Hello,

We sell construction and coding toys online, to parents and primary schools. We want a motorised tabletop slewing crane as a kit, for children from seven. Please plan on 20,000 kits a year.

The child builds it by hand without tools, takes it apart and makes other things from the same pieces. Our returns are mostly pieces cracked in the post and toys that died after being held or jammed. So the packed kit must survive a 1 m drop, no piece may be longer than 220 mm (our parcel), and a jam must not burn anything out.

Built, the crane should:
- stand on no more than 260 x 200 mm, be under 550 mm high and weigh under 1.7 kg with its cells;
- carry 50 g at least 300 mm from the slewing axis;
- lift it from the table through at least 250 mm, at 50 mm/s or faster;
- swing through at least 300 degrees, but never faster than 20 turns a minute;
- keep load and boom where they are when the power goes off;
- stay upright, loaded, on a table tilted 10 degrees.

It runs indoors on 6 V from household cells. EN 71-1 and EN IEC 62115 apply. Children work it from buttons, or with code that they enter through our card reader, which has a three-pole JST XH plug (2.5 mm pitch). They should be able to see the electronics.

We assume the usual toy maker's set-up: a toolroom, moulding, stamping, die casting, wire forming, turning, printing and textiles, with outside suppliers for electronics, motors, fasteners and packaging.

Kind regards

**Design reasoning**

**1. What the brief asks of the structure**

The load is 50 g, or 0.49 N. With a hook of about 20 g the cord carries 0.7 N. That is small. The harder cases are these:
- tipping, because the load hangs far outside the feet;
- a child's push on the boom, taken as 5 N at the tip;
- a snagged hook with the hoist still pulling;
- hundreds of rebuilds by hand.

**2. A fixed boom at 45 degrees**

A luffing boom would need a third drive, and the brief asks only for lift and swing. So the boom is fixed. Its knee sits 147 mm above the table and 56 mm in front of the axis. The cord leaves the pulley 16 mm further out. Hook, hanger and knot take 125 mm of the height under the pulley. At the minimum reach of 300 mm:
- 30 degrees puts the pulley 279 mm high and leaves 154 mm of lift, which is too little;
- 60 degrees puts it at 542 mm, and its rim at 559 mm, which is too high;
- 45 degrees puts it at 375 mm and gives 250 mm of lift, just enough.

The parcel forbids a one-piece boom. Each side is therefore a six-hole arm on an angled root, followed by 11-hole beams. With one beam the last hole reaches only 260 mm, so there are two. The pulley sits in the second hole from the tip, 434 mm from the knee. That gives 379 mm of reach.

**3. Blocks that carry their own pegs**

Loose connecting pins would add dozens of small pieces to lose. Here every block has pegs moulded on its edges and holes through its face.
- The pitch is 14 mm. It takes a 6.46 mm hole for pegs and shafts, with smaller openings between, and leaves 1.5 mm of wall from hole to slot.
- A peg's body is 0.3 mm smaller than its hole. Two ribs stand 0.06 mm over the hole and do the gripping, so the hole's ring bends instead of stretching. Each peg should hold 11 to 14 N, to be tested new and after hundreds of rebuilds; if the grip fades, the ribs must change.
- Pegs are staggered on opposite edges, so plates on both sides of a 7 mm strip use alternate holes in it.
- Through holes lighten the blocks and let straight core pins form them.

The blocks are ABS, which is tough and shrinks little. Whether they survive the post needs the drop test, and trial mouldings must show that their scatter leaves the 0.06 mm grip.

**4. Standing up with the load out front**

Two 3 x 11 plates are the feet. Four 1 x 5 beams carry a deck of three plates, 105 mm high. The load acts 298 mm outside the front edge of the feet: 0.49 N x 0.298 m = 0.146 N m.

The controller could sit under the deck, which would save leads across the slewing joint. Hung behind the turntable, its four AA cells (92 g) act 145 mm behind that front edge and give back 0.13 N m. The counterweight is worth the leads.

**5. One gearmotor for both axes**

A 130-size motor drives a worm, a 26-tooth wheel, and an 11 to 42 tooth spur pair. That is 99:1, or 110 rpm unloaded. The worm's lead angle is 4.8 degrees. Its tangent, 0.083, is below a friction of about 0.15, so the worm should hold both axes with the power off, without a brake. The price is efficiency: at an estimated 30% the output is 0.026 N m at 0.25 A, and 0.076 N m at 0.6 A.

**6. Slewing slowly on a wide track**

Driven directly, the turntable would turn at 110 rpm. It would also stall. The boom presses the turntable on its track with about 12 N in front and 2 N behind, at a mean radius of 50 mm. With a greased friction of 0.12 that is 14 x 0.050 x 0.12 = 0.08 N m.

So a 12-tooth sun drives 96 inner teeth through two 42-tooth idlers, 8:1. With 90% efficiency this gives 0.185 N m rated, against the 0.08 needed, and at most 14 rpm. A retainer ring under the track's flange stops the turntable lifting at the back. A lug on each half ends the swing at 175 degrees either way, which also protects the leads. With the base held, the 5 N push puts 5 x 0.379 / 8 = 0.24 N m on the sun, whose shaft should bear 0.75.

**7. The winch**

Nine and 18 teeth, three holes apart, halve the speed where the child can watch it. Load and hook need 0.7 N x 15.9 mm = 0.011 N m, and about 0.015 with friction. That is 0.94 N on the cord. At 0.6 A the drum would pull 0.136 N m / 15.9 mm = 8.6 N, while about 2.3 N on the hook tips the crane. So the hoist's driver has a fixed limit of its own, 0.17 A. It gives 0.026 N m, or 1.6 N. At 0.25 A the drum would turn 250 degrees a second, or 69 mm/s of cord, and under its lighter load it is faster. Full travel takes 3.3 turns, and two more stay on the drum.

Shafts are acetal crosses, 6.1 mm across. Wheels and bushes grip two tips of the cross and drive on its flanks, so a child can slide them on.

**8. Jams, cells and leads**

- The hoist's driver limits at 0.17 A, the other three at 0.6 A. A resettable fuse in each gearmotor holds 0.25 A and trips by 0.5 A.
- The power key cuts both drives without the processor.
- The motor plugs fit all four outputs, so a raised hook on the cover, printed red, marks the hoist's.
- The battery door has two captive screws. To open it, the controller is pulled off its four pegs.
- Three leads cross the slewing joint. They pass a cleat and wind on the hub's 59 mm radius skirt. Half a turn takes about 180 mm, drawn from loops behind the deck.
- On the deck, a switch's button would lie 1.4 mm under the turntable, which could catch a finger on its way there. So both switches are held in the hand, on loose leads.
- Bought: motors, cells, steel gear pins, screws, clips, inserts, springs, cord, connectors and tactile switches.

**Making**

- Blocks, strips, splices, winch gears, bushes, motor cases, slew race, cell holder, keys and switch cases: ABS, injection moulded. At 20,000 kits a year moulds are the natural choice, and most open in a straight pull. Drafts run both ways from the parting.
- Spools: ABS, with two slides for the hollow ends.
- Shafts, slew hub, retainer, sun, worm, output gear: acetal, for sliding.
- Idlers and cluster gears: PA6, so that they mesh with acetal and not with their own kind.
- Controller tray, cover and door: clear PC.
- Cell contacts: stamped DC01 steel, nickel-plated.
- Boards: FR4, assembled outside.

**Assembly**

1. The factory closes the gearmotors, geared turntable, controller and switches, so no fine gears travel loose. A switch's base goes in tilted, under its case's two corner barbs first.
2. The child presses legs into feet, joins the deck and hangs the slew motor under it.
3. The slew shaft, geared turntable and turntable plates follow.
4. Beams, boom roots, winch, rear wall and controller go on top.
5. The boom is spliced and the pulley fitted between its sides.
6. The cord, wound on the drum before the winch went in, is led over the pulley and tied to the hook, and the leads are plugged in.

Any block can be replaced from a posted spare.

**Check against the brief**

- Stands on 260 x 200 mm: met, 230 x 174 over the feet's pegs. The lead loops hang outside this at the back.
- Height under 550 mm: met, 477 mm.
- Mass under 1.7 kg: estimated at 1.3 to 1.5 kg; to be weighed.
- 50 g at 300 mm: met, 379 mm, and 0.49 N against the 2.3 N or so that tips it on the level.
- Lift 250 mm at 50 mm/s: met, 329 mm, and at least 69 mm/s at 6 V once it runs. Worn cells, and the start under load at the 0.17 A limit, are to be tested.
- Swing 300 degrees, under 20 rpm: met, 350 degrees and 14 rpm.
- Holds without power: to be tested. The worms lock if their friction is near the 0.15 assumed. If they creep, the lead angle must fall or a brake be added.
- Loaded on a 10 degree slope: estimated to tip at 11.3 degrees; to be tested. This is the thinnest margin; if it fails, the feet must reach further forward and back, where 26 mm are free.
- Longest piece 220 mm: met, the boom root at about 190 mm.
- Built without tools: met, except that the battery door needs a screwdriver. Whether a seven-year-old can press every joint home is to be tested.
- Buttons, visible electronics: met, two hand switches and three keys, and a clear cover over the board.
- Card reader: its plug fits a free three-pole XH input. Its voltage, current and pin order must be asked of the buyer.
- 20,000 a year: moulding suits it, but cavities and press hours must be worked out; short beams and splices alone come to 160,000 each.
- Drop, jams, EN 71-1, EN IEC 62115: to be tested. The drop needs the packaging, which isn't in the model yet.

Weak spots that still need a cure:
- There are no limit switches. The software must stop the hoist when its current stays at the 0.17 A limit. Plugged into an unmarked output, the hoist can still pull 8.6 N and tip the crane, so its plug must be made to fit only the marked one. Whether the motor still starts under load at that limit, and whether a snagged hook then leaves the crane standing, has to be tested, since the pull at a given current rests on the estimated 30% efficiency.
- The switches' pegs still fit the deck. The software must block slewing while the hoist's button is pressed. It can't notice a finger that has yet to press, nor protect one on the hand switch, whose press starts the slew, so the pegs must be removed or resized until they no longer fit there. Until then the building guide must tell the child to keep both switches off the deck.

design.py (build123d, millimetres) builds the pieces and their assembly, and ends with product, the parts list, where each made piece names the folder of its shop programs. Its other words: bodies: what moves as one, the first standing still; joins: how the copies of a body hold; joints: a tree, each at 0 in the pose drawn; flexible: thin and springy; stops: copies that meet at the end of a range; couples: gears, screws, belts and cables; cables: drawn only; order: each copy with the way it comes from, and how far; show: about six seconds of the product at work; in_place: wound, tied or threaded where it sits; carries: the load of its use; yearly: how many are made in a year; spec: the ratings, loads, sizes and flows of such a product; drives: what moves each axis; tools: tool points with their payload. Part 1 of 3:

FILE: design.py
"""Tabletop slewing crane of moulded teaching blocks: table, turntable, fixed boom, winch, hook and card-programmed controller."""
import math
from functools import cache

from build123d import *


# ---- the block system
P = 14  # pitch of the large holes, and a block's thickness
EDGE = 10.5  # from the last large hole to a block's edge
CORNER = 3.4
EDGE_BREAK = 0.4
DRAFT = 0.55
LEAN = math.tan(math.radians(DRAFT))
SHUT_OFF = 3  # the lean of steel that shuts on steel
STUB_ROOM, STUB_NOTCH = 0.5, 4  # the gap and the width of a notch that clears the stub of a neighbour's gate
HOLE_D, SMALL_HOLE_D = 6.46, 4.46  # at the mouth; the draft narrows them toward the middle
# A peg grips by two low ribs, 0.06 over its hole, so the hole's ring bends instead of stretching; each holds 11 to 14 N.
# The ribs lie across the row of pegs. Along it a peg has room, as two mouldings' rows of 140 mm may differ by 0.26. Pegs taper as the holes do
PEG_GRIP, PEG_ROOM, PEG_RIB_W, PEG_RAMP = 0.06, 0.3, 1.2, 0.8
PEG_RIB_H = (PEG_GRIP + PEG_ROOM) / 2
PEG_D, SMALL_PEG_D = (hole - PEG_ROOM for hole in (HOLE_D, SMALL_HOLE_D))
PEG_L, PEG_NOSE, PEG_WINDOW = 6.7, 2.1, 2.4
TUBE_L, TUBE_BORE, SMALL_BORE = 5.5, 3.6, 2.1
SLOT_EAR, SLOT_BLUNT, SLOT_END, SLOT_WAIST, SLOT_SEAT = (4.3, 2.1), 0.5, 3.85, (1.4, 1.75), 2.23
STRIP_T, STRIP_W, STRIP_END, STRIP_R, STRIP_RIM, STRIP_WEB = 7, 13, 10, 5.5, 1.3, 1.4
SPLICE_L, SPLICE_W, SPLICE_T, SPLICE_RIM, SPLICE_HOLES = 52, 11, 7, 1.1, 7
ROOT_CELLS, ROOT_COLLAR = 6, 2.8
HOOK_TOE, HOOK_SHANK, HOOK_CELLS = 10, 12, 3  # from the knee to the first hole of each arm
KNEE_SKIN = 1.6

# ---- shafts and wheels
SHAFT_D, SHAFT_WEB = 6.1, 2
# A cross bore clears the shaft's flanks and grips two opposite tips, so the hub bends oval instead of stretching, and a child can slide it on
SHAFT_GRIP, FLANK_PLAY, TIP_PLAY = 0.06, 0.08, 0.1
LONG_SHAFT = 7 * P
BUSH_D, BUSH_L = 11, 7
END_PLAY = 0.2
LARGE_TEETH, SMALL_TEETH, GEAR_W = 18, 9, 17.5
MODULE = 6 * P / (LARGE_TEETH + SMALL_TEETH)  # the pair meshes three holes apart
STUB, STUB_SHIFT, STUB_BACKLASH = 0.75, 0.15, 0.7  # addendum and shift in modules
HUB_D, GEAR_RIM, GEAR_WEB, TOOTH_TAPER = 9.6, 1.5, 1.8, 3
SPOOL_L, FLANGE_R, BARREL_R, RIB_R, SPOOL_WALL = 30, 17, 13.8, 15, 1.6
CORD_D, CORD_TURNS, CORD_PITCH, KNOT_Z = 1.8, 4.375, 2.8, 20  # two turns stay on the drum with the hook on the table
CORD_R, COIL_L = RIB_R + CORD_D / 2, CORD_TURNS * CORD_PITCH
ANCHOR_X, ANCHOR_D, ANCHOR_BEND, STOPPER_D, STOPPER_Y = -5, 2.6, 4, 4.8, -8.2  # the cord's hole in the barrel, and the knot behind it

# ---- geared turntable: a sun on the motor's shaft drives the hub's inner teeth through two idlers, 8:1.
# The boom presses the hub on the front of the race's track with 12 N, and the retainer holds it down behind with 2 N
RING_H, RING_WALL, SKIRT_R, SKIRT_GAP = 17.5, 1.8, 59, 0.6
RING_ROOF = RING_H - RING_WALL
RING_MODULE, SUN_TEETH, IDLER_TEETH, RING_BACKLASH = 1, 12, 42, 0.12
RING_TEETH, IDLER_X = SUN_TEETH + 2 * IDLER_TEETH, RING_MODULE * (SUN_TEETH + IDLER_TEETH) / 2
SUN_Z, IDLER_Z, RING_TEETH_Z = (6, 12.2), (6.6, 11.6), (6.1, 14)
STUD_D, STUD_TOP, IDLER_WEB, RUNNING_PLAY = 6, 14.5, 1.6, 0.2
RACE_R, TRACK_R, TRACK_Z, RETAINER_T = 46, 51.5, (4, 5.8), 1.6
RETAINER_Z, RETAINER_PLAY = TRACK_Z[0] - END_PLAY - RETAINER_T, 0.7  # radial play, for the scatter of mouldings this large
RING_SCREW_R, RING_SCREWS, RING_SCREW = 55, 6, 9.5
LUG_R, LUG_ANGLE, LUG_Z = (33, 42), 5, (12.2, 15.2)  # one lug on the race and one on the hub end the slew
CLEAT_D, CLEAT_GAP, CLEAT_END = 6, 4, 1.5
CLEAT_Y = SKIRT_R + CLEAT_GAP + CLEAT_D / 2
RING_PEGS = [(sx * P, sy * 2 * P) for sx in (1, -1) for sy in (1, -1)]

# ---- gearmotor: X along the case, Z along the output
CASE_L, CASE_W, CASE_H, CASE_R, NOSE_R, CASE_WALL = 81, 28, 35, 2.5, 5, 1.6
SEAMS = (6.5, 29.5)
CASE_PEGS = (-2 * P, 0, 2 * P)
OUTPUT_X, JOURNAL_D, JOURNAL_L = P, 8.4, 3
POST_INSETS, POST_D, POST_TOP, SCREW_SEAT = {-1: 4, 1: 4.4}, 4.6, 28.3, 32.5  # at the lead's end and at the nose
RECESS_W, RECESS_TOP, RECESS_WALL = 15, 22, 1.3
FINE, WORM_D, WHEEL_TEETH, PINION_TEETH, OUTPUT_TEETH = 0.5, 6, 26, 11, 42  # 99:1
WORM_L, WORM_LEAD, SHIFT = 9.6, math.pi * FINE, 0.3
MOTOR_X, MOTOR_Y, MOTOR_Z = -5.5, 4.3, CASE_H / 2  # front face and axis of the motor
MOTOR_D, MOTOR_FLATS, MOTOR_L, MOTOR_PLAY = 20.1, 15.1, 25, 0.1  # FA-130 outline, and the play of its seats
FRONT_BOSS, REAR_BOSS, MOTOR_SHAFT = (6.15, 1.7), (10, 2.3), (-28.6, 9.4)
RECESS_BACK = MOTOR_X + MOTOR_SHAFT[0] - 0.4
CRADLES = (MOTOR_X - 19, MOTOR_X - 5)
PIN_Y = MOTOR_Y - (WORM_D + FINE * WHEEL_TEETH) / 2
MESH_CLOSER = 0.05  # the load opens the centres by 0.17 through the bearings' play; set closer by this, the pair keeps a contact ratio of 1.26
PIN_X = OUTPUT_X - math.sqrt((FINE * (PINION_TEETH + OUTPUT_TEETH) / 2 - MESH_CLOSER) ** 2 - PIN_Y ** 2)
PIN_D, PIN_L, PIN_Z, PIN_PLAY = 2, 24, 1.2, 0.14  # ISO 2338 pin
MESH_ANGLE = math.degrees(math.atan2(PIN_Y, PIN_X - OUTPUT_X))
CLUSTER_Z, PINION_W, WHEEL_W, WORM_BACKLASH, OUTPUT_Z = (5.5, 21), 7.6, 3, 0.12, (5.4, 12.7)
CLUSTER_HUB_D = 7.6  # wider than the lid's boss, so that the gate's stub on its end runs clear
WORM_X = MOTOR_X + 2.2
WHEEL_ROOM = 0.6  # between the worm wheel's tips and the frame
GUIDE_T, GUIDE_W, GUIDE_H, GUIDE_PITCH, GUIDE_PLAY, GUIDE_LEAD_IN = 1.1, 2, 2, 9, 0.05, 0.4  # ribs of base and lid that reach into the frame
FRAME_INNER = CASE_W / 2 + 0.05 - CASE_WALL  # at half height
CORE_D, TAG_Y, TAG_PITCH, TAG_W, TAG_HOLE = 1.2, -2.9, 12, 1.4, 1.6
MOTOR_BOARD_W, MOTOR_BOARD_L, MOTOR_BOARD_T, MOTOR_BOARD_Y, MOTOR_SOCKET_Y = 22, 10, 1, -5.9, -4.5  # on the motor's tags
SCREW_D, PILOT_D, CLEAR_D, CASE_SCREW = 2.2, 1.7, 2.5, 13  # ST2.2 tapping screws

# ---- controller: X across, Y up, Z away from the wall that carries it
BOX_W, BOX_L, BOX_H, BOX_R, BOX_WALL, BOX_SEAM = 75, 104, 30, 4, 1.8, 19
TRAY_H = BOX_SEAM - 0.2  # the rims stay apart, so that the screws clamp the board
BOX_SCREWS = [(sx * 31, sy * 45.5) for sx in (1, -1) for sy in (1, -1)]
BOX_PEGS, DOOR_PEGS = [(s * 2 * P, 2 * P) for s in (1, -1)], [(s * P, -2 * P) for s in (1, -1)]  # the lower pair takes the pull of the plugs
CELL_D, CELL_L, CELL_PITCH, CELL_Z = 14.3, 50.3, 15, 9.2  # IEC LR6 (AA)
BAY_Y, BAY_X, BAY_WALL, ROOF = -9.5, 27.2, 1.4, (16.6, 18)
CELL_YS = [BAY_Y + (k - 1.5) * CELL_PITCH for k in range(4)]
DOOR_W, DOOR_L = 52.6, 4 * CELL_PITCH + 2 * BAY_WALL
DOOR_GATE = (DOOR_W / 2, BAY_Y)
DOOR_SCREWS = [(P, BAY_Y + 35.6), (-P, BAY_Y - 35.6)]
DOOR_SCREW_D, DOOR_SCREW_L, DOOR_THREAD_L, WAIST_D, DOOR_SEAT = 2, 10, 3.5, 1.5, (2.1, 3.4)  # M2, waisted for a DIN 6799 clip
INSERT_D, INSERT_L, INSERT_Z = 3, 4, 8.4  # deep enough for the screw to leave it before its clip stops it
BOARD_W, BOARD_L, BOARD_T, BOARD_Z = 68, 97, 1.6, 20  # the board, with its keys and ports
BOARD_TOP = BOARD_Z + BOARD_T
KEYS, KEY_W, KEY_L, KEY_PLAY = [(k * 17, -16) for k in (-1, 0, 1)], 11, 9, 0.5
OUTPUTS = [((k - 1.5) * 11, -31) for k in range(4)]
INPUTS = [((k - 1.5) * 12.5, -41.5) for k in range(4)]  # three inputs and the card reader
SOUNDER = (0, 20)
XH_PITCH, XH_DEPTH, PH_PITCH, XH_TOP, PH_END, PH_Z = 2.5, 5.8, 2, 17.5, 12, -2.75  # JST XH and PH connectors, and the ends of their plugs' grips
CONTACT_T, CONTACT_Z, CONTACT_H, CONTACT_W, TAIL_W, TAIL_OFFSET = 0.3, 2.2, 13, 11.6, 1.2, 4.5
DIMPLE_D, DIMPLE_H, DIMPLE_Y, PILOT_HOLE, PILOT_Y = 3.6, 0.7, CELL_Z - CONTACT_Z, 1.5, 1.7
PLUS_X = BAY_X - CONTACT_T - DIMPLE_H
SPRING_WIRE, SPRING_R, SPRING_TURNS, SPRING_FREE = 0.5, (3.9, 1.5), 4, 5.5  # 2 to 4.5 N on cells of 49.2 to 50.5
SPRING_FITTED = BAY_X - CONTACT_T + PLUS_X - CELL_L
TACT, TACT_BODY, PLUNGER_D, SQUARE_STEM, KEY_TRAVEL = (6, 6.3), 2.6, 3.1, 2.4, 0.25  # Omron B3FS
KEY_STEM_TOP, TOUCH_STEM_TOP = 7.3, 4.3

# ---- touch switch: Y along the case, the socket at +Y
SWITCH_W, SWITCH_L, SWITCH_H, SWITCH_WALL = 26, 39, 12, 1.3
SWITCH_WINDOW, SWITCH_WINDOW_Y, BUTTON_Y = (15, 29), -1.5, -5
BARBS, BARB = [(1, 0, 11), (-1, 14, 6), (-1, -14, 6)], 0.6  # side, place, length
BLADE_T = 1  # at the tip of the steel that forms a barb
SWITCH_FLOOR, BARB_TOP = (1.3, 2.8), 1.1
SWITCH_BOARD_W, SWITCH_BOARD_L = 20.4, 35.6
SWITCH_BOARD_Z = SWITCH_H - SWITCH_WALL - BOARD_T
SWITCH_SOCKET_Y, SWITCH_PORT = 14.5, (9, 5.8)
BUTTON_W, BUTTON_H, BUTTON_RIM, BUTTON_WALL = 10.5, 5.4, 0.7, 1.2
FOOT_W, FOOT_T, FOOT_X, FOOT_PLAY = 7, 1.5, 9.8, 0.2  # the button's feet
NOTCH_X, NOTCH_W = BUTTON_W / 2 - BUTTON_WALL - FOOT_PLAY, FOOT_W + 2 * FOOT_PLAY

# ---- the crane: Z up, slew axis at the origin, boom toward -Y
LEG_L = 4 * P + 2 * EDGE
DECK_Z = P + LEG_L + P / 2
DECK_TOP = DECK_Z + P / 2
LEG_X, LEG_Y = 6 * P, 4 * P
TABLE_Z = DECK_TOP + RING_H + P / 2
TABLE_TOP = TABLE_Z + P / 2
ROOT_X, ROOT_Y, ROOT_Z, BOOM_ANGLE = 2 * P, -4 * P, TABLE_TOP + EDGE, 45
BEAMS_S, STRIPS_S, SPLICES_S, TIE_S, PULLEY_S, BRACE_S = (14 * P, 27 * P), (9 * P, 21 * P), (7 * P, 20 * P), 28 * P, 31 * P, 3 * P
FRONT_BEAM_Y = -6 * P
WALL_X, WALL_Z = 3 * P, ROOT_Z + 2 * P
REAR_WALL_Y = ROOT_Y + ROOT_CELLS * P + EDGE + ROOT_COLLAR + P / 2
WINCH_Z, DRUM_Y = WALL_Z + 2 * P, -2 * P
GEAR_X = WALL_X - P / 2 - END_PLAY - GEAR_W / 2
DRUM_X = GEAR_X - GEAR_W / 2 - SPOOL_L / 2
HOOK_X, HOOK_Z, HOOK_SET = -7.5, 235, 2  # the knee of the hook; its strip hangs this far behind the cord
HOIST_SWITCH = (66, 203, 209)  # in the other hand; on the deck its button would lie 1.4 under the turntable
HAND_SWITCH = (9, 203, 209)  # held in the child's hand

BOTTOM = (Align.CENTER, Align.CENTER, Align.MIN)


# ======== features that many pieces share

def place(origin, x, y):
    """The place whose own X and Y lie along x and y."""
    return Plane(origin, x_dir=x, z_dir=Vector(x).cross(Vector(y))).location


def polar(r, degrees):
    return r * math.cos(math.radians(degrees)), r * math.sin(math.radians(degrees))


def drafted(section, z0, z1, angle=DRAFT):
    """A prism with that section at z0, which narrows toward z1."""
    plane = Plane((0, 0, z0), x_dir=(1, 0, 0), z_dir=(0, 0, z1 - z0))
    with BuildPart() as prism:
        extrude([face.moved(Pos(0, 0, z0)) for face in section.faces()], amount=abs(z1 - z0), dir=plane.z_dir)
        draft(prism.faces().filter_by(Plane.XY, reverse=True), plane, angle)
    return prism.part


def pad(w, l, z0, z1, r=0, at=(0, 0), angle=DRAFT):
    """A drafted box, w by l at z0."""
    with BuildSketch() as section:
        with Locations(at):
            RectangleRounded(w, l, r) if r else Rectangle(w, l)
    return drafted(section.sketch, z0, z1, angle)


def pin(d, z0, z1, angle=DRAFT):
    """A drafted boss or core pin, d across at z0."""
    return turned((0, z0), (d / 2, z0), (d / 2 - abs(z1 - z0) * math.tan(math.radians(angle)), z1), (0, z1))


def turned(*profile):
    """A solid of revolution about Z through (radius, z) points; a third number rounds that corner."""
    with BuildPart() as solid:
        with BuildSketch(Plane.XZ) as section:
            Polygon(*(corner[:2] for corner in profile), align=None)
            for r, z, radius in (corner for corner in profile if len(corner) == 3):
                fillet(section.vertices().sort_by_distance((r, z, 0))[0], radius)
        revolve(axis=Axis.Z)
    return solid.part


def level(shape, z):
    """The edges that lie at that height."""
    return shape.edges().filter_by(lambda edge: all(abs((edge @ t).Z - z) < 0.001 for t in (0, 0.5, 1)))


def rounded(room, floor, wall):
    """The room inside a moulding, its corners at the floor's height rounded by half the wall."""
    with BuildPart() as core:
        add(room)
        fillet(level(core, floor), wall / 2)
    return core.part


@cache
def socket_hole(d, depth):
    """A through hole that narrows from both mouths to the parting."""
    return turned((0, -depth / 2), (d / 2, -depth / 2), (d / 2 - depth / 2 * LEAN, 0), (d / 2, depth / 2), (0, depth / 2))


@cache
def slot():
    """The waisted opening between two small holes; its middle takes a small peg."""
    (eu, ev), (wu, wv) = SLOT_EAR, SLOT_WAIST
    with BuildSketch() as section:
        with BuildLine():
            for s in (1, -1):
                ThreePointArc((s * eu, -s * ev), (s * SLOT_END, 0), (s * eu, s * ev))
                Line((s * eu, s * ev), (s * wu, s * wv))
                ThreePointArc((s * wu, s * wv), (0, s * SLOT_SEAT), (-s * wu, s * wv))
                Line((-s * wu, s * wv), (-s * eu, s * ev))
        make_face()
        chamfer([v for v in section.vertices() if abs(v.X) > SLOT_END], SLOT_BLUNT)
    return drafted(section.sketch, -P / 2, P / 2)


def peg_ribs(d, sunk, tip):
    """The two ribs of a peg along +Z, on +X and -X; d is its body at z = 0, and each rib ends in a ramp at tip."""
    r = d / 2 + PEG_RIB_H
    with BuildPart() as ribs:
        add(turned((0, -sunk), (r + sunk * LEAN, -sunk), (r - (tip - PEG_RAMP) * LEAN, tip - PEG_RAMP), (d / 2 - 0.25, tip), (0, tip)))
        Box(P, PEG_RIB_W, P, mode=Mode.INTERSECT)
    return ribs.part


@cache
def edge_peg():
    """A block's peg along +X, cored by a square window; its ribs lie above and below, at both ends of the window."""
    with BuildPart() as peg:
        with Locations(Pos(-0.5, 0, 0) * Rot(0, 90, 0)):
            Cone(PEG_D / 2 + 0.5 * LEAN, PEG_D / 2 - PEG_L * LEAN, PEG_L + 0.5, align=BOTTOM)
        fillet(peg.faces().sort_by(Axis.X)[-1].edges(), PEG_NOSE)
        with Locations(Rot(0, 90, 0)):
            add(peg_ribs(PEG_D, 0.5, PEG_L - PEG_NOSE + PEG_RAMP))
        with Locations((1 + PEG_WINDOW / 2, 0, 0)):
            Box(PEG_WINDOW, PEG_WINDOW, P, mode=Mode.SUBTRACT)
    return peg.part


def hollow_peg(d, bore, sunk, length, floor):
    """A peg along +Z, bored down to floor; sunk is how far its foot lies in the wall."""
    r = d / 2
    with BuildPart() as peg:
        add(turned((0, -sunk), (r + sunk * LEAN, -sunk), (r - (length - 0.4) * LEAN, length - 0.4), (r - 0.35, length), (0, length)))
        add(peg_ribs(d, sunk, length - 0.4))
        add(pin(bore, length, floor), mode=Mode.SUBTRACT)
    return peg.part


@cache
def tube_peg():
    """The peg of the electric units, along +Z."""
    return hollow_peg(PEG_D, TUBE_BORE, 0.5, TUBE_L, 0)


def small_peg(foot, length):
    """A peg for the small holes and slots, from z = foot down to length below z = 0."""
    return hollow_peg(SMALL_PEG_D, SMALL_BORE, foot, length, -foot).moved(Rot(180, 0, 0))


def in_pattern(x, y):
    """The place of a hollow peg. Its ribs lie across the line to the pattern's middle, so that the pattern may shrink about it; a peg in the middle locates its row."""
    return Pos(x, y) * Rot(0, 0, math.degrees(math.atan2(y, x)) + 90 if x or y else 0)


def slab(outline):
    """A block's body: drafted both ways from the parting, its edges broken."""
    with BuildPart() as body:
        add(drafted(outline, 0, P / 2))
        chamfer(body.faces().sort_by(Axis.Z)[-1].edges(), EDGE_BREAK)
        mirror(about=Plane.XY)
    return body.part


def lattice(cells, frame=Location(), omit=()):
    """The openings round each cell (u, v): its large hole, four small holes and four slots, less those at omit."""
    spots = {(u + i * P / 2, v + j * P / 2): (abs(i), abs(j)) for u, v in cells for i in (-1, 0, 1) for j in (-1, 0, 1)}
    cores = {(0, 0): socket_hole(HOLE_D, P), (1, 1): socket_hole(SMALL_HOLE_D, P), (0, 1): slot(), (1, 0): slot().moved(Rot(0, 0, 90))}
    return [cores[kind].moved(frame * Pos(*spot)) for spot, kind in spots.items() if spot not in omit]


def peg_at(u, v, heading, frame=Location()):
    return frame * Pos(u, v) * Rot(0, 0, heading)


def cross(web, across):
    with BuildSketch() as section:
        Rectangle(across, web)
        Rectangle(web, across)
    return section.sketch


@cache
def cross_bore(length):
    """The bore that grips a cross shaft by its tips on X, and drives it by its flanks: narrowest in the middle, with draft toward both mouths."""
    width = SHAFT_WEB + FLANK_PLAY
    with BuildSketch() as section:
        Circle((SHAFT_D - SHAFT_GRIP) / 2)
        Rectangle(SHAFT_D, width, mode=Mode.INTERSECT)
        Rectangle(width, SHAFT_D + TIP_PLAY)
    with BuildPart() as bore:
        add(drafted(section.sketch, 0, length / 2, -DRAFT))
        mirror(about=Plane.XY)
    return bore.part


def tooth_points(module, teeth, shift, backlash, addendum):
    """(radius, half angle) of an involute flank: root, start of the involute, middle, tip."""
    pitch, pressure = module * teeth / 2, math.radians(20)
    base, root, tip = pitch * math.cos(pressure), pitch + module * (shift - addendum - 0.25), pitch + module * (shift + addendum)
    involute = lambda a: math.tan(a) - a
    half = lambda r: math.degrees((module * (math.pi / 2 + 2 * shift * math.tan(pressure)) - backlash) / (2 * pitch) + involute(pressure) - involute(math.acos(min(base / r, 1))))
    start = max(base, root)
    return [(r, half(r)) for r in (root, start, (start + tip) / 2, tip)]


def tooth(module, teeth, shift, backlash, sunk, addendum=1):
    """One tooth's section, on +X, reaching sunk below the root circle."""
    root, start, middle, tip = tooth_points(module, teeth, shift, backlash, addendum)
    with BuildSketch() as section:
        with BuildLine():
            for s in (1, -1):
                at = lambda r, a: polar(r, s * a)
                Line(at(root[0] - sunk, root[1]), at(*start))
                ThreePointArc(at(*start), at(*middle), at(*tip))
            for r, a in (tip, (root[0] - sunk, root[1])):
                Line(polar(r, a), polar(r, -a))
        make_face()
    return section.sketch


def fine_gear(teeth, shift, backlash, start, module=FINE):
    """The section of a spur gear of the gearmotor or the turntable, with a tooth at the angle start."""
    one = tooth(module, teeth, shift, backlash, 0.2)
    with BuildSketch() as section:
        Circle(module * (teeth / 2 + shift - 1.25))
        with PolarLocations(0, teeth, start):
            add(one)
    return section.sketch


# ======== blocks

def block(n, m):
    """A lattice block of n by m large holes. Pegs stand at every other hole, staggered on opposite edges."""
    us, vs = [(i - (n - 1) / 2) * P for i in range(n)], [(j - (m - 1) / 2) * P for j in range(m)]
    u_edge, v_edge = us[-1] + EDGE, vs[-1] + EDGE
    pegs = [peg_at(u, -v_edge, -90) for u in us[::2]] + [peg_at(u, v_edge, 90) for u in us[1::2]]
    pegs += [peg_at(-u_edge, v, 180) for v in vs[::2]] + [peg_at(u_edge, v, 0) for v in vs[1::2] or vs]
    with BuildSketch() as outline:
        RectangleRounded(2 * u_edge, 2 * v_edge, CORNER)
    with BuildPart() as part:
        add(slab(outline.sketch))
        with Locations(*pegs):
            add(edge_peg())
        add(lattice([(u, v) for v in vs for u in us]), mode=Mode.SUBTRACT)
    return part.part


def make_plate_3x11():
    return block(11, 3)


def make_plate_5x11():
    return block(11, 5)


def make_plate_5x5():
    return block(5, 5)


def make_beam_1x5():
    return block(5, 1)


def make_beam_1x11():
    return block(11, 1)


def elbow(*arms):
    """The outline of an angle block: a round knee, and arms given as (heading, length)."""
    with BuildSketch() as outline:
        Circle(EDGE)
        for heading, length in arms:
            with Locations(Rot(0, 0, heading)):
                Rectangle(length, 2 * EDGE, align=(Align.MIN, Align.CENTER))
        fillet([v for v in outline.vertices() if Vector(v).length > 3 * EDGE], CORNER)
    return outline.sketch


def make_angle_135():
    """The boom's root: the flat arm on +X stands on the turntable, the other rises along the boom."""
    rising, end = Rot(0, 0, 180 - BOOM_ANGLE), ROOT_CELLS * P + EDGE
    cells, knee = [(k * P, 0) for k in range(1, ROOT_CELLS + 1)], [(P / 2, v) for v in (-P / 2, 0, P / 2)]
    pegs = [peg_at(end + ROOT_COLLAR, 0, 0), peg_at(end, 0, 0, rising)]
    for frame, inner in ((Location(), 1), (rising, -1)):
        pegs += [peg_at(k * P, inner * EDGE, inner * 90, frame) for k in (2, 4, 6)] + [peg_at(k * P, -inner * EDGE, -inner * 90, frame) for k in (3, 5)]
    seat = (FRONT_BEAM_Y + P / 2 - ROOT_Y + 0.1, EDGE + 0.1)
    with BuildPart() as part:
        add(slab(elbow((0, end), (180 - BOOM_ANGLE, end))))
        with Locations(Pos(end - 0.5, 0, 0) * Rot(0, 90, 0)):  # the collar keeps the rear wall off the turntable's pegs
            Cylinder(HUB_D / 2, ROOT_COLLAR + 0.5, align=BOTTOM)
        with Locations(*pegs):
            add(edge_peg())
        add(lattice(cells, omit=knee) + lattice(cells, rising, knee + [(1.5 * P, P / 2), (2 * P, P / 2)]), mode=Mode.SUBTRACT)
        with Locations(rising * Pos(2.1 * P, P / 2)):
            add(socket_hole(SMALL_HOLE_D, P), mode=Mode.SUBTRACT)
        notch = pad(P, P, P / 2, 0, at=(seat[0] - P / 2 + 0.1, seat[1] - P / 2 + 0.1))  # clears the turntable's front beam
        add([notch, notch.mirror(Plane.XY)], mode=Mode.SUBTRACT)
        add(pin(2 * (EDGE - KNEE_SKIN), -P / 2, P / 2 - KNEE_SKIN), mode=Mode.SUBTRACT)  # the knee is cored from behind
        with BuildSketch(Plane.XY.offset(P / 2)):
            Circle(6.5)
            Circle(4.5, mode=Mode.SUBTRACT)
        extrude(amount=-0.5, mode=Mode.SUBTRACT)
    return part.part


def make_angle_90():
    """The hook: its toe lies along -X, its shank along +Y."""
    toe, shank = Rot(0, 0, 180), Rot(0, 0, 90)
    toes, shanks = [[first + k * P for k in range(HOOK_CELLS)] for first in (HOOK_TOE, HOOK_SHANK)]
    pegs = [peg_at(toes[-1] + EDGE, 0, 0, toe), peg_at(shanks[-1] + EDGE, 0, 0, shank), peg_at(toes[1], -EDGE, -90, toe), peg_at(shanks[1], EDGE, 90, shank)]
    pegs += [peg_at(u, EDGE, 90, toe) for u in toes[::2]] + [peg_at(u, -EDGE, -90, shank) for u in shanks[::2]]
    cut_short = [(HOOK_SHANK + i * P / 2, j * P / 2) for i in (-1, 0) for j in (-1, 0, 1) if (i, j) != (0, -1)]
    with BuildPart() as stubs:  # the shank's lowest openings end at the toe's upper wall
        with Locations((0, HOOK_SHANK)):
            add(pin(HOLE_D, -P / 2, P / 2))
        with Locations(Pos(-P / 2, HOOK_SHANK) * shank):
            add(slot())
        add(pad(3 * P, P, -P / 2, P / 2, at=(0, EDGE + P / 2)), mode=Mode.INTERSECT)
    with BuildPart() as part:
        add(slab(elbow((180, toes[-1] + EDGE), (90, shanks[-1] + EDGE))))
        with Locations(*pegs):
            add(edge_peg())
        add(lattice([(u, 0) for u in toes], toe, [(HOOK_TOE - P / 2, 0)]) + lattice([(u, 0) for u in shanks], shank, cut_short) + [stubs.part], mode=Mode.SUBTRACT)
        with Locations((2.2, 0)):  # the knee is cored from behind
            add(pin(11, -P / 2, P / 2 - KNEE_SKIN), mode=Mode.SUBTRACT)
        with BuildSketch(Plane.XY.offset(P / 2)):
            with Locations((2.3, 0.4)):
                Circle(4.8)
            with Locations((0, -2.5)):
                Circle(4, mode=Mode.SUBTRACT)
        extrude(amount=-KNEE_SKIN, mode=Mode.SUBTRACT)
    return part.part


def strip(n):
    """A strip of n large holes with small ones between: rim, rings and a web in the middle."""
    length = (n - 1) * P + 2 * STRIP_END
    with BuildSketch() as outline:
        RectangleRounded(length, STRIP_W, STRIP_R)
    with BuildSketch() as pockets:
        RectangleRounded(length - 2 * STRIP_RIM, STRIP_W - 2 * STRIP_RIM, STRIP_R - STRIP_RIM)
        with GridLocations(P, 0, n, 1):
            Circle(HOLE_D / 2 + 1.3, mode=Mode.SUBTRACT)
            Rectangle(4.4, STRIP_W, mode=Mode.SUBTRACT)
        with GridLocations(P, 0, n - 1, 1):
            Circle(SMALL_HOLE_D / 2 + 1, mode=Mode.SUBTRACT)
    with BuildPart() as part:
        add(drafted(outline.sketch, 0, STRIP_T / 2, 1))
        chamfer(part.faces().sort_by(Axis.Z)[-1].edges(), 0.25)
        extrude(pockets.sketch.moved(Pos(0, 0, STRIP_WEB / 2)), amount=STRIP_T, dir=(0, 0, 1), mode=Mode.SUBTRACT)
        mirror(about=Plane.XY)
        with GridLocations(P, 0, n, 1):
            add(socket_hole(HOLE_D, STRIP_T), mode=Mode.SUBTRACT)
        with GridLocations(P, 0, n - 1, 1):
            add(socket_hole(SMALL_HOLE_D, STRIP_T), mode=Mode.SUBTRACT)
    return part.part


def make_strip_11():
    return strip(11)


def make_strip_5():
    return strip(5)


def make_splice():
    """Seven small sockets on top, four small pegs below. The outer pegs, one in each block, have their ribs along the row and carry the boom's pull without play."""
    with BuildSketch() as pockets:
        Rectangle(SPLICE_L - 2 * SPLICE_RIM, SPLICE_W - 2 * SPLICE_RIM)
        Rectangle(SPLICE_L, 3.2, mode=Mode.SUBTRACT)
        with GridLocations(P / 2, 0, SPLICE_HOLES, 1):
            Circle(SMALL_HOLE_D / 2 + 1, mode=Mode.SUBTRACT)
    with BuildPart() as part:
        add(pad(SPLICE_L, SPLICE_W, 0, SPLICE_T, 0.8))
        add([drafted(pocket, SPLICE_T, 2, 0.8) for pocket in pockets.faces()], mode=Mode.SUBTRACT)
        with GridLocations(P / 2, 0, SPLICE_HOLES, 1):
            add(pin(SMALL_HOLE_D, SPLICE_T, 1.3, 0.8), mode=Mode.SUBTRACT)
        with GridLocations(P, 0, 2, 1):
            add(small_peg(0, 4.5), rotation=(0, 0, 90))
        with GridLocations(3 * P, 0, 2, 1):
            add(small_peg(0, 4.5))
    return part.part


# ======== shafts and wheels

def make_long_shaft():
    r, half = SHAFT_D / 2, LONG_SHAFT / 2
    with BuildPart() as part:
        extrude(cross(SHAFT_WEB, SHAFT_D + 1), amount=half, both=True)
        add(turned((0, -half), (r - 0.7, -half), (r, 0.7 - half), (r, half - 0.7), (r - 0.7, half), (0, half)), mode=Mode.INTERSECT)
    return part.part


def barrel(d, length, lead_in=0.4):
    """A hub that is drafted both ways from its middle."""
    r, end = d / 2, d / 2 - length / 2 * LEAN
    return turned((0, -length / 2), (end - lead_in, -length / 2), (end, lead_in - length / 2), (r, 0), (end, length / 2 - lead_in), (end - lead_in, length / 2), (0, length / 2))


def make_bush():
    with BuildPart() as part:
        add(barrel(BUSH_D, BUSH_L, 0.6))
        add(cross_bore(BUSH_L), mode=Mode.SUBTRACT)
    return part.part


def toothed_wheel(teeth, shift, start, bosses):
    """Rim, web and hub; the teeth thin and fall away toward both faces."""
    half = GEAR_W / 2
    (root, _), _, _, (tip, _) = tooth_points(MODULE, teeth, shift, STUB_BACKLASH, STUB)
    with BuildPart() as one:
        add(drafted(tooth(MODULE, teeth, shift, STUB_BACKLASH, 1, STUB), 0, half, TOOTH_TAPER))
        with BuildSketch(Plane.XZ):
            Polygon((root + 0.3, half), (tip, half - 5), (tip + 1, half - 5), (tip + 1, half + 1), (root + 0.3, half + 1), align=None)
        extrude(amount=P, both=True, mode=Mode.SUBTRACT)
        mirror(about=Plane.XY)
    with BuildPart() as part:
        add(turned((0, -half), (root - 0.1, -half), (root + 0.1, 0), (root - 0.1, half), (0, half)))
        add([pin(2 * (root - GEAR_RIM), s * half, s * GEAR_WEB / 2, 1) for s in (1, -1)], mode=Mode.SUBTRACT)
        with PolarLocations(0, teeth, start):
            add(one.part)
        with Locations((0, 0), *(polar(P, a) for a in bosses)):
            add(barrel(HUB_D, GEAR_W, 0.2))
        fillet([edge for s in (1, -1) for edge in level(part, s * GEAR_WEB / 2)], GEAR_WEB / 2)
        with Locations((0, 0), *(polar(P, a) for a in bosses[::2])):
            add(cross_bore(GEAR_W), mode=Mode.SUBTRACT)
        for a in bosses[1::2]:
            with Locations(polar(P, a)):
                add(socket_hole(HOLE_D, GEAR_W), mode=Mode.SUBTRACT)
    return part.part


def make_large_gear():
    return toothed_wheel(LARGE_TEETH, -STUB_SHIFT, 0, (0, 90, 180, 270))


def make_small_gear():
    return toothed_wheel(SMALL_TEETH, STUB_SHIFT, 0, ())


def make_spool():
    """Drum and pulley: a ribbed barrel between two double flanges."""
    half = SPOOL_L / 2
    end = [(BARREL_R, half - 4.3), (FLANGE_R, half - 3.7), (FLANGE_R, half - 2.6), (RIB_R, half - 2.35), (RIB_R, half - 1.35), (FLANGE_R, half - 1.1), (FLANGE_R, half),
           (BARREL_R - 0.4, half), (BARREL_R - SPOOL_WALL, half - 2), (BARREL_R - SPOOL_WALL - 0.2, SPOOL_WALL / 2, SPOOL_WALL / 2), (HUB_D / 2, SPOOL_WALL / 2, SPOOL_WALL / 2), (HUB_D / 2 - 0.2, half), (0, half)]
    with BuildPart() as part:
        add(turned(*[(r, -z, *radius) for r, z, *radius in end[::-1]], *end))
        with PolarLocations(RIB_R - 1, 4):
            Box(2, 1.4, SPOOL_L - 7)
        add(cross_bore(SPOOL_L), mode=Mode.SUBTRACT)
        with Locations(Pos(ANCHOR_X, 0, -COIL_L / 2) * Rot(90, 0, 0)):  # the cord's hole
            add(pin(ANCHOR_D, RIB_R, RIB_R / 2, 1), mode=Mode.SUBTRACT)
    return part.part


def make_cord_coil():
    """The hoist cord on the drum: a stopper knot inside the barrel, a bend out through the hole, and the turns."""
    bend_x, bend_y = ANCHOR_X + ANCHOR_BEND, ANCHOR_BEND - CORD_R
    with BuildPart() as part:
        with BuildLine(Plane.XY.offset(-COIL_L / 2)) as tail:
            Line((ANCHOR_X, STOPPER_Y), (ANCHOR_X, bend_y))
            CenterArc((bend_x, bend_y), ANCHOR_BEND, 180, 90)
            Line((bend_x, -CORD_R), (0, -CORD_R))
        path = Wire([*tail.edges(), *Edge.make_helix(CORD_PITCH, COIL_L, CORD_R).moved(Pos(0, 0, -COIL_L / 2) * Rot(0, 0, -90)).edges()])
        with BuildSketch(Plane.XZ.offset(-STOPPER_Y)):
            with Locations((ANCHOR_X, -COIL_L / 2)):
                Circle(CORD_D / 2)
        sweep(path=path)
        with Locations((ANCHOR_X, STOPPER_Y, -COIL_L / 2)):
            Sphere(STOPPER_D / 2)
    return part.part


def make_cord_knot():
    """The two turns that close the cord's loop on the hook."""
    with BuildPart() as part:
        with BuildSketch(Plane.XZ):
            with Locations(*[(CORD_D + 0.1, z) for z in (CORD_D, 1.9 * CORD_D)]):
                Circle(CORD_D / 2)
        revolve(axis=Axis.Z)
    return part.part


# ======== geared turntable

RING_BOSSES = [polar(RING_SCREW_R, 90 + 360 * k / RING_SCREWS) for k in range(RING_SCREWS)]


def lug(heading):
    """The section of a slew stop; its flanks point at the axis."""
    with BuildSketch() as section:
        Polygon(*(polar(r, heading + s * LUG_ANGLE / 2) for s in (-1, 1) for r in LUG_R[::-s]), align=None)
    return section.sketch


def make_slew_race():
    """The fixed pan, pegged to the deck: a flange that is the hub's greased track, the sun's bearing, the idlers' studs and a stop."""
    (under, over), inner, bore = TRACK_Z, RACE_R - RING_WALL, (JOURNAL_D + RUNNING_PLAY) / 2
    with BuildPart() as part:
        add(turned((bore, 0), (RACE_R - 0.5, 0), (RACE_R - 0.04, 0.5), (RACE_R, under), (TRACK_R, under), (TRACK_R - 0.05, over - 0.3), (TRACK_R - 0.3, over), (inner, over), (inner - 0.1, RING_WALL),
                   (bore + RING_WALL, RING_WALL), (bore + RING_WALL - 0.1, under), (bore + 0.3, under), (bore, under - 0.3)))
        with GridLocations(2 * IDLER_X, 0, 2, 1):
            add([pin(HUB_D - 1, RING_WALL, RING_WALL + 0.4), pin(STUD_D, RING_WALL, STUD_TOP)])
            add(pin(STUD_D - 2.6, STUD_TOP, RING_WALL), mode=Mode.SUBTRACT)
        chamfer(part.faces().sort_by(Axis.Z)[-2:].edges(), 0.3)
        add(drafted(lug(-90), LUG_Z[1], RING_WALL, -DRAFT))
        add(pad(P, 1.5, RING_WALL, IDLER_Z[1], at=(0, -sum(LUG_R) / 2)))
        with Locations(*[in_pattern(*at) * Rot(180, 0, 0) for at in RING_PEGS]):
            add(tube_peg())
    return part.part


def make_slew_hub():
    """The turning lid, pegged to the turntable and centred on the sun's hub: inner teeth, a stop, and a smooth skirt with a cleat, on which the leads wind."""
    (low, high), track, bore = RING_TEETH_Z, TRACK_Z[1], JOURNAL_D / 2 + RUNNING_PLAY
    tips, roots = (RING_MODULE * (RING_TEETH / 2 - SHIFT + k) for k in (-1, 1.25))
    inner, lean, cove = SKIRT_R - RING_WALL, (RING_ROOF - SKIRT_GAP) * LEAN, RING_WALL / 2
    space = tooth(RING_MODULE, RING_TEETH, -SHIFT, -RING_BACKLASH, 0.2, 1.25)
    with BuildPart() as part:
        add(turned((bore, RING_H), (bore, RING_ROOF + 0.3), (bore + 0.3, RING_ROOF), (tips - 0.05, RING_ROOF, cove), (tips, high), (tips, low + 0.5), (tips + 0.5, low), (roots + 0.3, low), (roots + 0.5, track), (TRACK_R - 0.5, track), (TRACK_R - 0.4, RING_ROOF, cove),
                   (inner, RING_ROOF, cove), (inner + lean, SKIRT_GAP + 0.3), (inner + lean + 0.3, SKIRT_GAP), (SKIRT_R - lean, SKIRT_GAP), (SKIRT_R, RING_ROOF), (SKIRT_R - 0.05, RING_H - 0.5), (SKIRT_R - 0.5, RING_H)))
        with BuildSketch(Plane.XY.offset(track)):
            with PolarLocations(0, RING_TEETH, 180 / RING_TEETH):
                add(space)
        extrude(amount=high - track, mode=Mode.SUBTRACT)
        add(drafted(lug(90), RING_ROOF, LUG_Z[0]))
        with Locations(*RING_BOSSES):
            add(pin(5.2, RING_ROOF, RETAINER_Z + RETAINER_T))
            add(pin(PILOT_D + 0.15, RETAINER_Z + RETAINER_T, RING_ROOF - 1), mode=Mode.SUBTRACT)
        add(pad(CLEAT_D + 1, 2 * (CLEAT_D + 1), RING_ROOF, RING_H, CLEAT_D / 2, (0, CLEAT_Y - (CLEAT_D + 1) / 2)))
        with Locations((0, CLEAT_Y)):
            add(pin(CLEAT_D, RING_ROOF, CLEAT_END))
            add(pin(CLEAT_D - 2.6, RING_H, CLEAT_END + 1.5), mode=Mode.SUBTRACT)
        with Locations(*[Pos(0, 0, RING_H) * in_pattern(*at) for at in RING_PEGS]):
            add(tube_peg())
    return part.part


def make_slew_retainer():
    """Screwed into the hub's skirt through radial slots. It reaches under the race's flange and holds the hub down; a collar stiffens it."""
    bore, rim, foot = RACE_R + RETAINER_PLAY, SKIRT_R - RING_WALL - RETAINER_PLAY, SKIRT_GAP - RETAINER_Z
    with BuildPart() as part:
        add(turned((bore, foot), (bore + RING_WALL, foot), (bore + RING_WALL + 1, 0), (rim, 0), (rim, RETAINER_T), (bore + 0.3, RETAINER_T), (bore, RETAINER_T - 0.3)))
        with BuildSketch():
            with PolarLocations(RING_SCREW_R + 1, RING_SCREWS, 90):
                SlotCenterToCenter(3, CLEAR_D)
        extrude(amount=RETAINER_T, mode=Mode.SUBTRACT)
    return part.part


def make_sun_gear():
    """It runs in the race, and takes the cross shaft right through."""
    (low, high), r, under, over = SUN_Z, JOURNAL_D / 2, TRACK_Z[0] + END_PLAY, RING_ROOF - 2 * END_PLAY
    with BuildPart() as part:
        extrude(fine_gear(SUN_TEETH, SHIFT, RING_BACKLASH, 0, RING_MODULE).moved(Pos(0, 0, low)), amount=high - low)
        add(turned((0, 0.4), (r - 0.3, 0.4), (r, 0.7), (r, under), (r + 0.7, under), (r + 0.8, RING_H / 2), (r + 0.7, over), (r, over), (r, RING_H - 0.7), (r - 0.3, RING_H - 0.4), (0, RING_H - 0.4)))
        with Locations((0, 0, RING_H / 2)):
            add(cross_bore(RING_H), mode=Mode.SUBTRACT)
    return part.part


def make_idler_gear():
    """Rim, web and a long hub, which the turntable's roof keeps on its stud."""
    (low, high), middle, foot, top = IDLER_Z, sum(IDLER_Z) / 2, RING_WALL + 0.4 + END_PLAY, RING_ROOF - 2 * END_PLAY
    rim = RING_MODULE * (IDLER_TEETH - 2.5 - 2 * SHIFT) - 2 * RING_WALL
    with BuildPart() as part:
        extrude(fine_gear(IDLER_TEETH, -SHIFT, RING_BACKLASH, 180 / IDLER_TEETH, RING_MODULE).moved(Pos(0, 0, low)), amount=high - low)
        add([pin(rim, low, middle - IDLER_WEB / 2, 5), pin(rim, high, middle + IDLER_WEB / 2, 5)], mode=Mode.SUBTRACT)
        add([pin(HUB_D, middle, z) for z in (foot, top)])
        add(pin(STUD_D + RUNNING_PLAY, RING_WALL, top), mode=Mode.SUBTRACT)
    return part.part


# ======== gearmotor

POSTS = [(sx * (CASE_L / 2 - POST_INSETS[sx]), sy * (CASE_W / 2 - POST_INSETS[sx])) for sx in (1, -1) for sy in (1, -1)]


def case_outline(grow=0):
    """The case seen along its output; the nose is rounder than the lead's end."""
    with BuildSketch() as outline:
        Rectangle(CASE_L + 2 * grow, CASE_W + 2 * grow)
        fillet([v for v in outline.vertices() if v.X > 0], NOSE_R + grow)
        fillet([v for v in outline.vertices() if v.X < 0], CASE_R + max(grow, -0.2))
    return outline.sketch


def corners(reach):
    """The middles of squares, P wide, that cover the case's corners and reach so far in past each post."""
    return [(x + math.copysign(P / 2 - reach, x), y + math.copysign(P / 2 - reach, y)) for x, y in POSTS]


def can(play=0):
    """The section of the motor's can."""
    with BuildSketch() as section:
        Circle((MOTOR_D + play) / 2)
        Rectangle(MOTOR_FLATS + play, 2 * MOTOR_D, mode=Mode.INTERSECT)
    return section.sketch


def motor_room():
    """The motor's can with its play, for the ribs that cradle it."""
    with BuildPart() as room:
        extrude(can(MOTOR_PLAY).moved(IN_CRADLE * Pos(0, 0, -1)), amount=MOTOR_L - 2, dir=(-1, 0, 0))
    return room.part


def end_shell(seam, face, reach):
    """Base or lid: a shallow tray with solid corners, three pegs, a bearing for the output and four ribs that guide the frame."""
    way = 1 if face > seam else -1
    floor = face - way * CASE_WALL
    guide_y = FRAME_INNER + abs(floor - MOTOR_Z) * LEAN - GUIDE_PLAY - GUIDE_W / 2
    with BuildPart() as guide:
        add(pad(GUIDE_T, GUIDE_W, floor, seam - way * GUIDE_H))
        chamfer(level(guide, seam - way * GUIDE_H).filter_by(Axis.X), GUIDE_LEAD_IN)
    with BuildSketch() as hollow:
        Rectangle(CASE_L - 2 * CASE_WALL, CASE_W - 2 * CASE_WALL)
        with Locations(*corners(reach)):
            Rectangle(P, P, mode=Mode.SUBTRACT)
        fillet(hollow.vertices(), 1)
    with BuildPart() as shell:
        add(drafted(case_outline(), seam, face, 1))
        chamfer(shell.faces().sort_by(Axis.Z)[-(way > 0)].edges(), 0.5)
        add(rounded(drafted(hollow.sketch, seam, floor, 1), floor, CASE_WALL), mode=Mode.SUBTRACT)
        with Locations((PIN_X, 0)):  # they centre the frame and back its walls on both sides of the worm wheel
            with GridLocations(GUIDE_PITCH, 2 * guide_y, 2, 2):
                add(guide.part)
        with Locations(*[Pos(0, 0, face) * in_pattern(x, 0) * Rot(90 - 90 * way, 0, 0) for x in CASE_PEGS]):
            add(tube_peg())
        with Locations((OUTPUT_X, 0)):
            add(pin(JOURNAL_D + 3.6, floor, face - way * JOURNAL_L))
            r = (JOURNAL_D + RUNNING_PLAY) / 2
            add(turned((0, face), (r, face), (r, face - way * (JOURNAL_L - 0.3)), (r + 0.3, face - way * JOURNAL_L), (0, face - way * JOURNAL_L)), mode=Mode.SUBTRACT)
            add(turned((6.5, face), (7.7, face), (7.6, face - way * 0.4), (6.6, face - way * 0.4)), mode=Mode.SUBTRACT)
    return shell.part

def make_motor_base():
    """Carries the posts for the screws, the motor's cradle, the gear's pin and the pocket for the lead's plug."""
    inner, bell = CASE_L / 2 - CASE_WALL - 0.3, MOTOR_X - MOTOR_L
    with BuildSketch() as pocket:
        with Locations(((RECESS_BACK - inner) / 2, 0)):
            Rectangle(inner + RECESS_BACK, RECESS_W + 4)
        with Locations((RECESS_BACK - RECESS_WALL, 0)):
            Rectangle(P, RECESS_W, align=(Align.MAX, Align.CENTER), mode=Mode.SUBTRACT)
        # ribs behind the motor's rear boss, clear of its shaft, and one behind the board
        for y, end in ((MOTOR_Y - 3.2, bell - REAR_BOSS[1]), (MOTOR_Y + 3.2, bell - REAR_BOSS[1]), (-RECESS_W / 2 - 1.1, bell - MOTOR_BOARD_T)):
            with Locations((RECESS_BACK, y)):
                Rectangle(end - RECESS_BACK, 1.3, align=(Align.MIN, Align.CENTER))
        fillet([v for v in pocket.vertices() if RECESS_BACK - RECESS_WALL - 0.01 < v.X < RECESS_BACK + 0.01 and abs(v.Y) < RECESS_W / 2 + 0.5], RECESS_WALL / 2)
    with BuildPart() as walls:  # the pocket, rounded where it stands on the floor
        add([drafted(pocket.sketch, CASE_WALL, RECESS_TOP), pad(10, RECESS_W + 6, CASE_WALL, CASE_WALL / 2, at=(RECESS_BACK, 0))])
        fillet(walls.faces().filter_by(Plane.XY).sort_by(Axis.Z)[1].inner_wires().edges(), 0.6)
    with BuildPart() as part:
        add(end_shell(SEAMS[0], 0, 2.6))
        with Locations(*POSTS):
            add(pin(POST_D + 0.2, SEAMS[0], POST_TOP))
        add(walls.part)
        add([pad(1.3, MOTOR_FLATS + 1, CASE_WALL, MOTOR_Z - 4.5, at=(x, MOTOR_Y - 2)) for x in CRADLES])  # their cheeks keep the can from turning
        add(motor_room(), mode=Mode.SUBTRACT)
        add(pad(1.5, 10, CASE_WALL, MOTOR_Z, at=(MOTOR_X + 0.7, MOTOR_Y)))
        add([pad(5, 1.2, CASE_WALL, MOTOR_Z - WORM_D / 2 - 1.5, at=(MOTOR_X + 3.5, MOTOR_Y + s * 3.5)) for s in (1, -1)])  # gussets against the worm's thrust
        with Locations(Pos(MOTOR_X, MOTOR_Y, MOTOR_Z) * Rot(0, 90, 0)):
            Cylinder((FRONT_BOSS[0] + MOTOR_PLAY) / 2, 4, mode=Mode.SUBTRACT)
        add(pad(4, 1.6, CASE_WALL, RECESS_TOP, at=(bell + 2, MOTOR_BOARD_Y - MOTOR_BOARD_L / 2 + 0.8)))  # backs the board as the plug goes in
        add(pad(3, XH_DEPTH + 0.4, RECESS_TOP, MOTOR_Z - socket_width(2) / 2 - 0.2, at=(RECESS_BACK - 0.8, MOTOR_SOCKET_Y)), mode=Mode.SUBTRACT)
        with Locations((PIN_X, PIN_Y)):
            add(pin(4.1, CASE_WALL, CLUSTER_Z[0] - END_PLAY))
            add(pin(PIN_D - 0.02, CLUSTER_Z[0], PIN_Z, 0), mode=Mode.SUBTRACT)
        with Locations(*POSTS):
            add([pin(PILOT_D + 0.15, POST_TOP, SCREW_SEAT - CASE_SCREW - 0.8), pin(2.6, 0, 7.5)], mode=Mode.SUBTRACT)
    return part.part


def make_motor_frame():
    """The sleeve between base and lid, with three pegs a side and the window for the plug."""
    low, high = SEAMS
    with BuildPart() as part:
        add([drafted(case_outline(0.1), MOTOR_Z, z) for z in SEAMS])
        chamfer(part.faces().filter_by(Plane.XY).edges(), 0.3)
        add([drafted(case_outline(FRAME_INNER - CASE_W / 2), MOTOR_Z, z, -DRAFT) for z in SEAMS], mode=Mode.SUBTRACT)
        with Locations((PIN_X, PIN_Y)):  # a shallow flute clears the worm wheel
            add([pin(FINE * (WHEEL_TEETH + 2) + 2 * WHEEL_ROOM, MOTOR_Z, z, -DRAFT) for z in SEAMS], mode=Mode.SUBTRACT)
        with Locations((-CASE_L / 2 + 1, 0, RECESS_TOP)):
            Box(5, RECESS_W - 0.6, 1.3, align=(Align.MIN, Align.CENTER, Align.MIN))
        add(pad(6, RECESS_W + 0.2, low, RECESS_TOP, at=(-CASE_L / 2, 0)), mode=Mode.SUBTRACT)
        with Locations(*[Pos(0, s * CASE_W / 2, MOTOR_Z) * Rot(-90 * s, 0, 0) * in_pattern(x, 0) for x in CASE_PEGS for s in (1, -1)]):
            add(tube_peg())
    return part.part


def make_motor_lid():
    """Holds down the motor and the gear's pin; the screws lie in its notched corners."""
    floor, notch = CASE_H - CASE_WALL, 2.6
    with BuildPart() as part:
        add(end_shell(SEAMS[1], CASE_H, notch + 1.4))
        add([pad(P, P, CASE_H, SCREW_SEAT, 2.4, at, 1) for at in corners(notch)], mode=Mode.SUBTRACT)
        add([pad(1.3, MOTOR_FLATS - 5, floor, MOTOR_Z + 8.5, at=(x, MOTOR_Y)) for x in CRADLES])
        add(motor_room(), mode=Mode.SUBTRACT)
        with Locations(*POSTS):
            add(pin(POST_D + 0.1, SEAMS[1], POST_TOP, 5))
            add(pin(CLEAR_D, SCREW_SEAT, POST_TOP), mode=Mode.SUBTRACT)
        with Locations((PIN_X, PIN_Y)):
            add(pin(5.4, floor, CLUSTER_Z[1] + END_PLAY, 2.5))
            add(pin(PIN_D + 0.14, CLUSTER_Z[1], PIN_Z + PIN_L + 0.5), mode=Mode.SUBTRACT)
    return part.part


def make_worm():
    """One right-hand start, lead angle 4.8 degrees, so that it holds the load; pressed on the knurl of the motor's shaft."""
    tip, root, flank = WORM_D / 2 + FINE, WORM_D / 2 - 1.25 * FINE, math.tan(math.radians(20))
    gap = lambda r: WORM_LEAD / 4 + (r - WORM_D / 2) * flank
    first = (PIN_X - WORM_X) % WORM_LEAD - 2 * WORM_LEAD
    with BuildPart() as groove:
        with BuildLine():
            Helix(WORM_LEAD, WORM_LEAD, WORM_D / 2)
        with BuildSketch(Plane.XZ):
            Polygon((root, -gap(root)), (tip + 0.2, -gap(tip + 0.2)), (tip + 0.2, gap(tip + 0.2)), (root, gap(root)), align=None)
        sweep(is_frenet=True)
    with BuildPart() as part:
        with Locations(Rot(0, 0, 90)):
            add(turned((0, 0), (root - 0.1, 0), (tip, 0.9), (tip, WORM_L - 0.9), (root - 0.1, WORM_L), (0, WORM_L)))
        for k in range(round(WORM_L / WORM_LEAD) + 3):
            add(groove.part.moved(Pos(0, 0, first + k * WORM_LEAD)), mode=Mode.SUBTRACT)
        add(turned((0, 0), (1.2, 0), (0.99, 0.4), (0.99, 7.8), (0, 7.8)), mode=Mode.SUBTRACT)
    return part.part


def make_cluster_gear():
    """Worm wheel and pinion in one; it turns on a steel pin."""
    (low, high), under, over = CLUSTER_Z, MOTOR_Z - WHEEL_W / 2, MOTOR_Z + WHEEL_W / 2
    with BuildPart() as part:
        extrude(fine_gear(PINION_TEETH, SHIFT, 0.1, MESH_ANGLE + 180 + 180 / PINION_TEETH).moved(Pos(0, 0, low)), amount=PINION_W)
        add(pin(CLUSTER_HUB_D, under, low + PINION_W))
        extrude(fine_gear(WHEEL_TEETH, 0, WORM_BACKLASH, 90).moved(Pos(0, 0, under)), amount=WHEEL_W)
        add(pin(CLUSTER_HUB_D, over, high))
        add(pin(PIN_D + PIN_PLAY, low, high, 0), mode=Mode.SUBTRACT)
    return part.part


def make_output_gear():
    """Its hub runs in base and lid, and takes a cross shaft right through."""
    (low, high), r, shoulder = OUTPUT_Z, JOURNAL_D / 2, JOURNAL_L + END_PLAY
    with BuildPart() as part:
        extrude(fine_gear(OUTPUT_TEETH, -SHIFT, 0.1, MESH_ANGLE).moved(Pos(0, 0, low)), amount=high - low)
        add([pin(16.5, low, low + 2.7, 5), pin(16.5, high, high - 2.7, 5)], mode=Mode.SUBTRACT)
        add(turned((0, 0.3), (r - 0.3, 0.3), (r, 0.6), (r, shoulder), (r + 0.8, shoulder), (r + 0.95, (low + high) / 2), (r + 0.7, CASE_H - shoulder),
                   (r, CASE_H - shoulder), (r, CASE_H - 0.6), (r - 0.3, CASE_H - 0.3), (0, CASE_H - 0.3)))
        with Locations((0, 0, CASE_H / 2)):
            add(cross_bore(CASE_H), mode=Mode.SUBTRACT)
    return part.part


def make_motor_stator():
    """130 motor: can, end cap, bearing bosses and two solder tags."""
    back = -MOTOR_L - REAR_BOSS[1]
    with BuildPart() as part:
        extrude(can(), amount=-MOTOR_L)
        add([pin(FRONT_BOSS[0], 0, FRONT_BOSS[1], 0), pin(REAR_BOSS[0], -MOTOR_L, back, 0)])
        with Locations(*[(MOTOR_Y - TAG_Y, s * TAG_PITCH / 2, -MOTOR_L) for s in (1, -1)]):
            Box(0.3, TAG_W, 4)
        add(pin(2.06, FRONT_BOSS[1], back, 0), mode=Mode.SUBTRACT)
        add(pin(13.4, -3, -19, 0), mode=Mode.SUBTRACT)
    return part.part


def make_motor_rotor():
    """Armature and shaft, knurled where the worm sits."""
    back, front = MOTOR_SHAFT
    with BuildPart() as part:
        add(turned((0, back), (1, back), (1, -18.9), (6.3, -18.9), (6.3, -3.1), (1, -3.1), (1, front - 0.2), (0.8, front), (0, front)))
        with Locations((0, 0, 6)):
            with PolarLocations(0.93, 8):
                Box(0.2, 0.15, 5)
    return part.part


MOTOR_TAGS = [(s * TAG_PITCH / 2, MOTOR_BOARD_Y - TAG_Y) for s in (1, -1)]
MOTOR_SOCKET = (0, MOTOR_BOARD_Y - MOTOR_SOCKET_Y)


def make_motor_board():
    """Soldered on the motor's tags; it carries the socket, a resettable fuse and the suppression capacitor."""
    with BuildPart() as part:
        with BuildSketch():
            RectangleRounded(MOTOR_BOARD_W, MOTOR_BOARD_L, 1)
            with Locations(*MOTOR_TAGS):
                Circle(TAG_HOLE / 2, mode=Mode.SUBTRACT)
        extrude(amount=MOTOR_BOARD_T)
    return part.part


def make_gear_pin():
    r = PIN_D / 2
    return turned((0, 0), (r - 0.2, 0), (r, 0.2), (r, PIN_L - 0.2), (r - 0.2, PIN_L), (0, PIN_L))


def screw(length):
    r = SCREW_D / 2
    with BuildPart() as part:
        add(turned((0, -length), (0.2, -length), (r, 1.76 - length), (r, 0), (2.1, 0), (2.1, 1.06), (1.4, 1.83), (0, 1.83)))
        extrude(cross(0.5, 2.2).moved(Pos(0, 0, 0.9)), amount=1, mode=Mode.SUBTRACT)
    return part.part


# ======== controller

def door_outline(gap):
    with BuildSketch() as outline:
        with Locations((0, BAY_Y)):
            RectangleRounded(DOOR_W + 2 * gap, DOOR_L + 2 * gap, 1.5)
        for x, y in DOOR_SCREWS:
            with Locations((x, y - math.copysign(3, y))):
                SlotCenterToCenter(6, 7.6 + 2 * gap, rotation=90)
    return outline.sketch


def make_controller_tray():
    """The clear back: pegs, the opening for the cells and four wells for the screws."""
    with BuildPart() as part:
        add(pad(BOX_W, BOX_L, TRAY_H, 0, BOX_R, angle=1))
        fillet(part.faces().sort_by(Axis.Z)[0].edges(), 1.5)
        add(rounded(pad(BOX_W - 2 * BOX_WALL, BOX_L - 2 * BOX_WALL, TRAY_H, BOX_WALL, BOX_R - BOX_WALL, angle=1), BOX_WALL, BOX_WALL), mode=Mode.SUBTRACT)
        add([pad(9, 9, BOX_WALL, ROOF[0], 2.6, (x + math.copysign(0.8, x), y + math.copysign(0.8, y))) for x, y in BOX_SCREWS])
        with Locations(*BOX_SCREWS):
            add([pin(4.9, 0, ROOF[0] - 1.6), pin(CLEAR_D, ROOF[0] - 2, ROOF[0], 0)], mode=Mode.SUBTRACT)
        with Locations(*[in_pattern(*at) * Rot(180, 0, 0) for at in BOX_PEGS]):
            add(tube_peg())
        extrude(door_outline(0.2), amount=BOX_WALL, mode=Mode.SUBTRACT)
        with Locations(DOOR_GATE):  # clears the door's gate
            Box(2 * STUB_ROOM, STUB_NOTCH, BOX_WALL, align=BOTTOM, mode=Mode.SUBTRACT)
    return part.part


def make_battery_door():
    """Screwed shut with captive screws, as a toy's must be. To change the cells, the controller is pulled off the rear wall: four pegs, 45 N."""
    seat, top = DOOR_SEAT
    with BuildPart() as part:
        extrude(door_outline(0), amount=BOX_WALL)
        with Locations(*DOOR_SCREWS):
            add(pin(7.2, BOX_WALL, top))
            add([pin(4.8, 0, seat), pin(DOOR_SCREW_D + 0.2, seat, top, 0)], mode=Mode.SUBTRACT)
        with Locations(*[in_pattern(*at) * Rot(180, 0, 0) for at in DOOR_PEGS]):
            add(tube_peg())
    return part.part
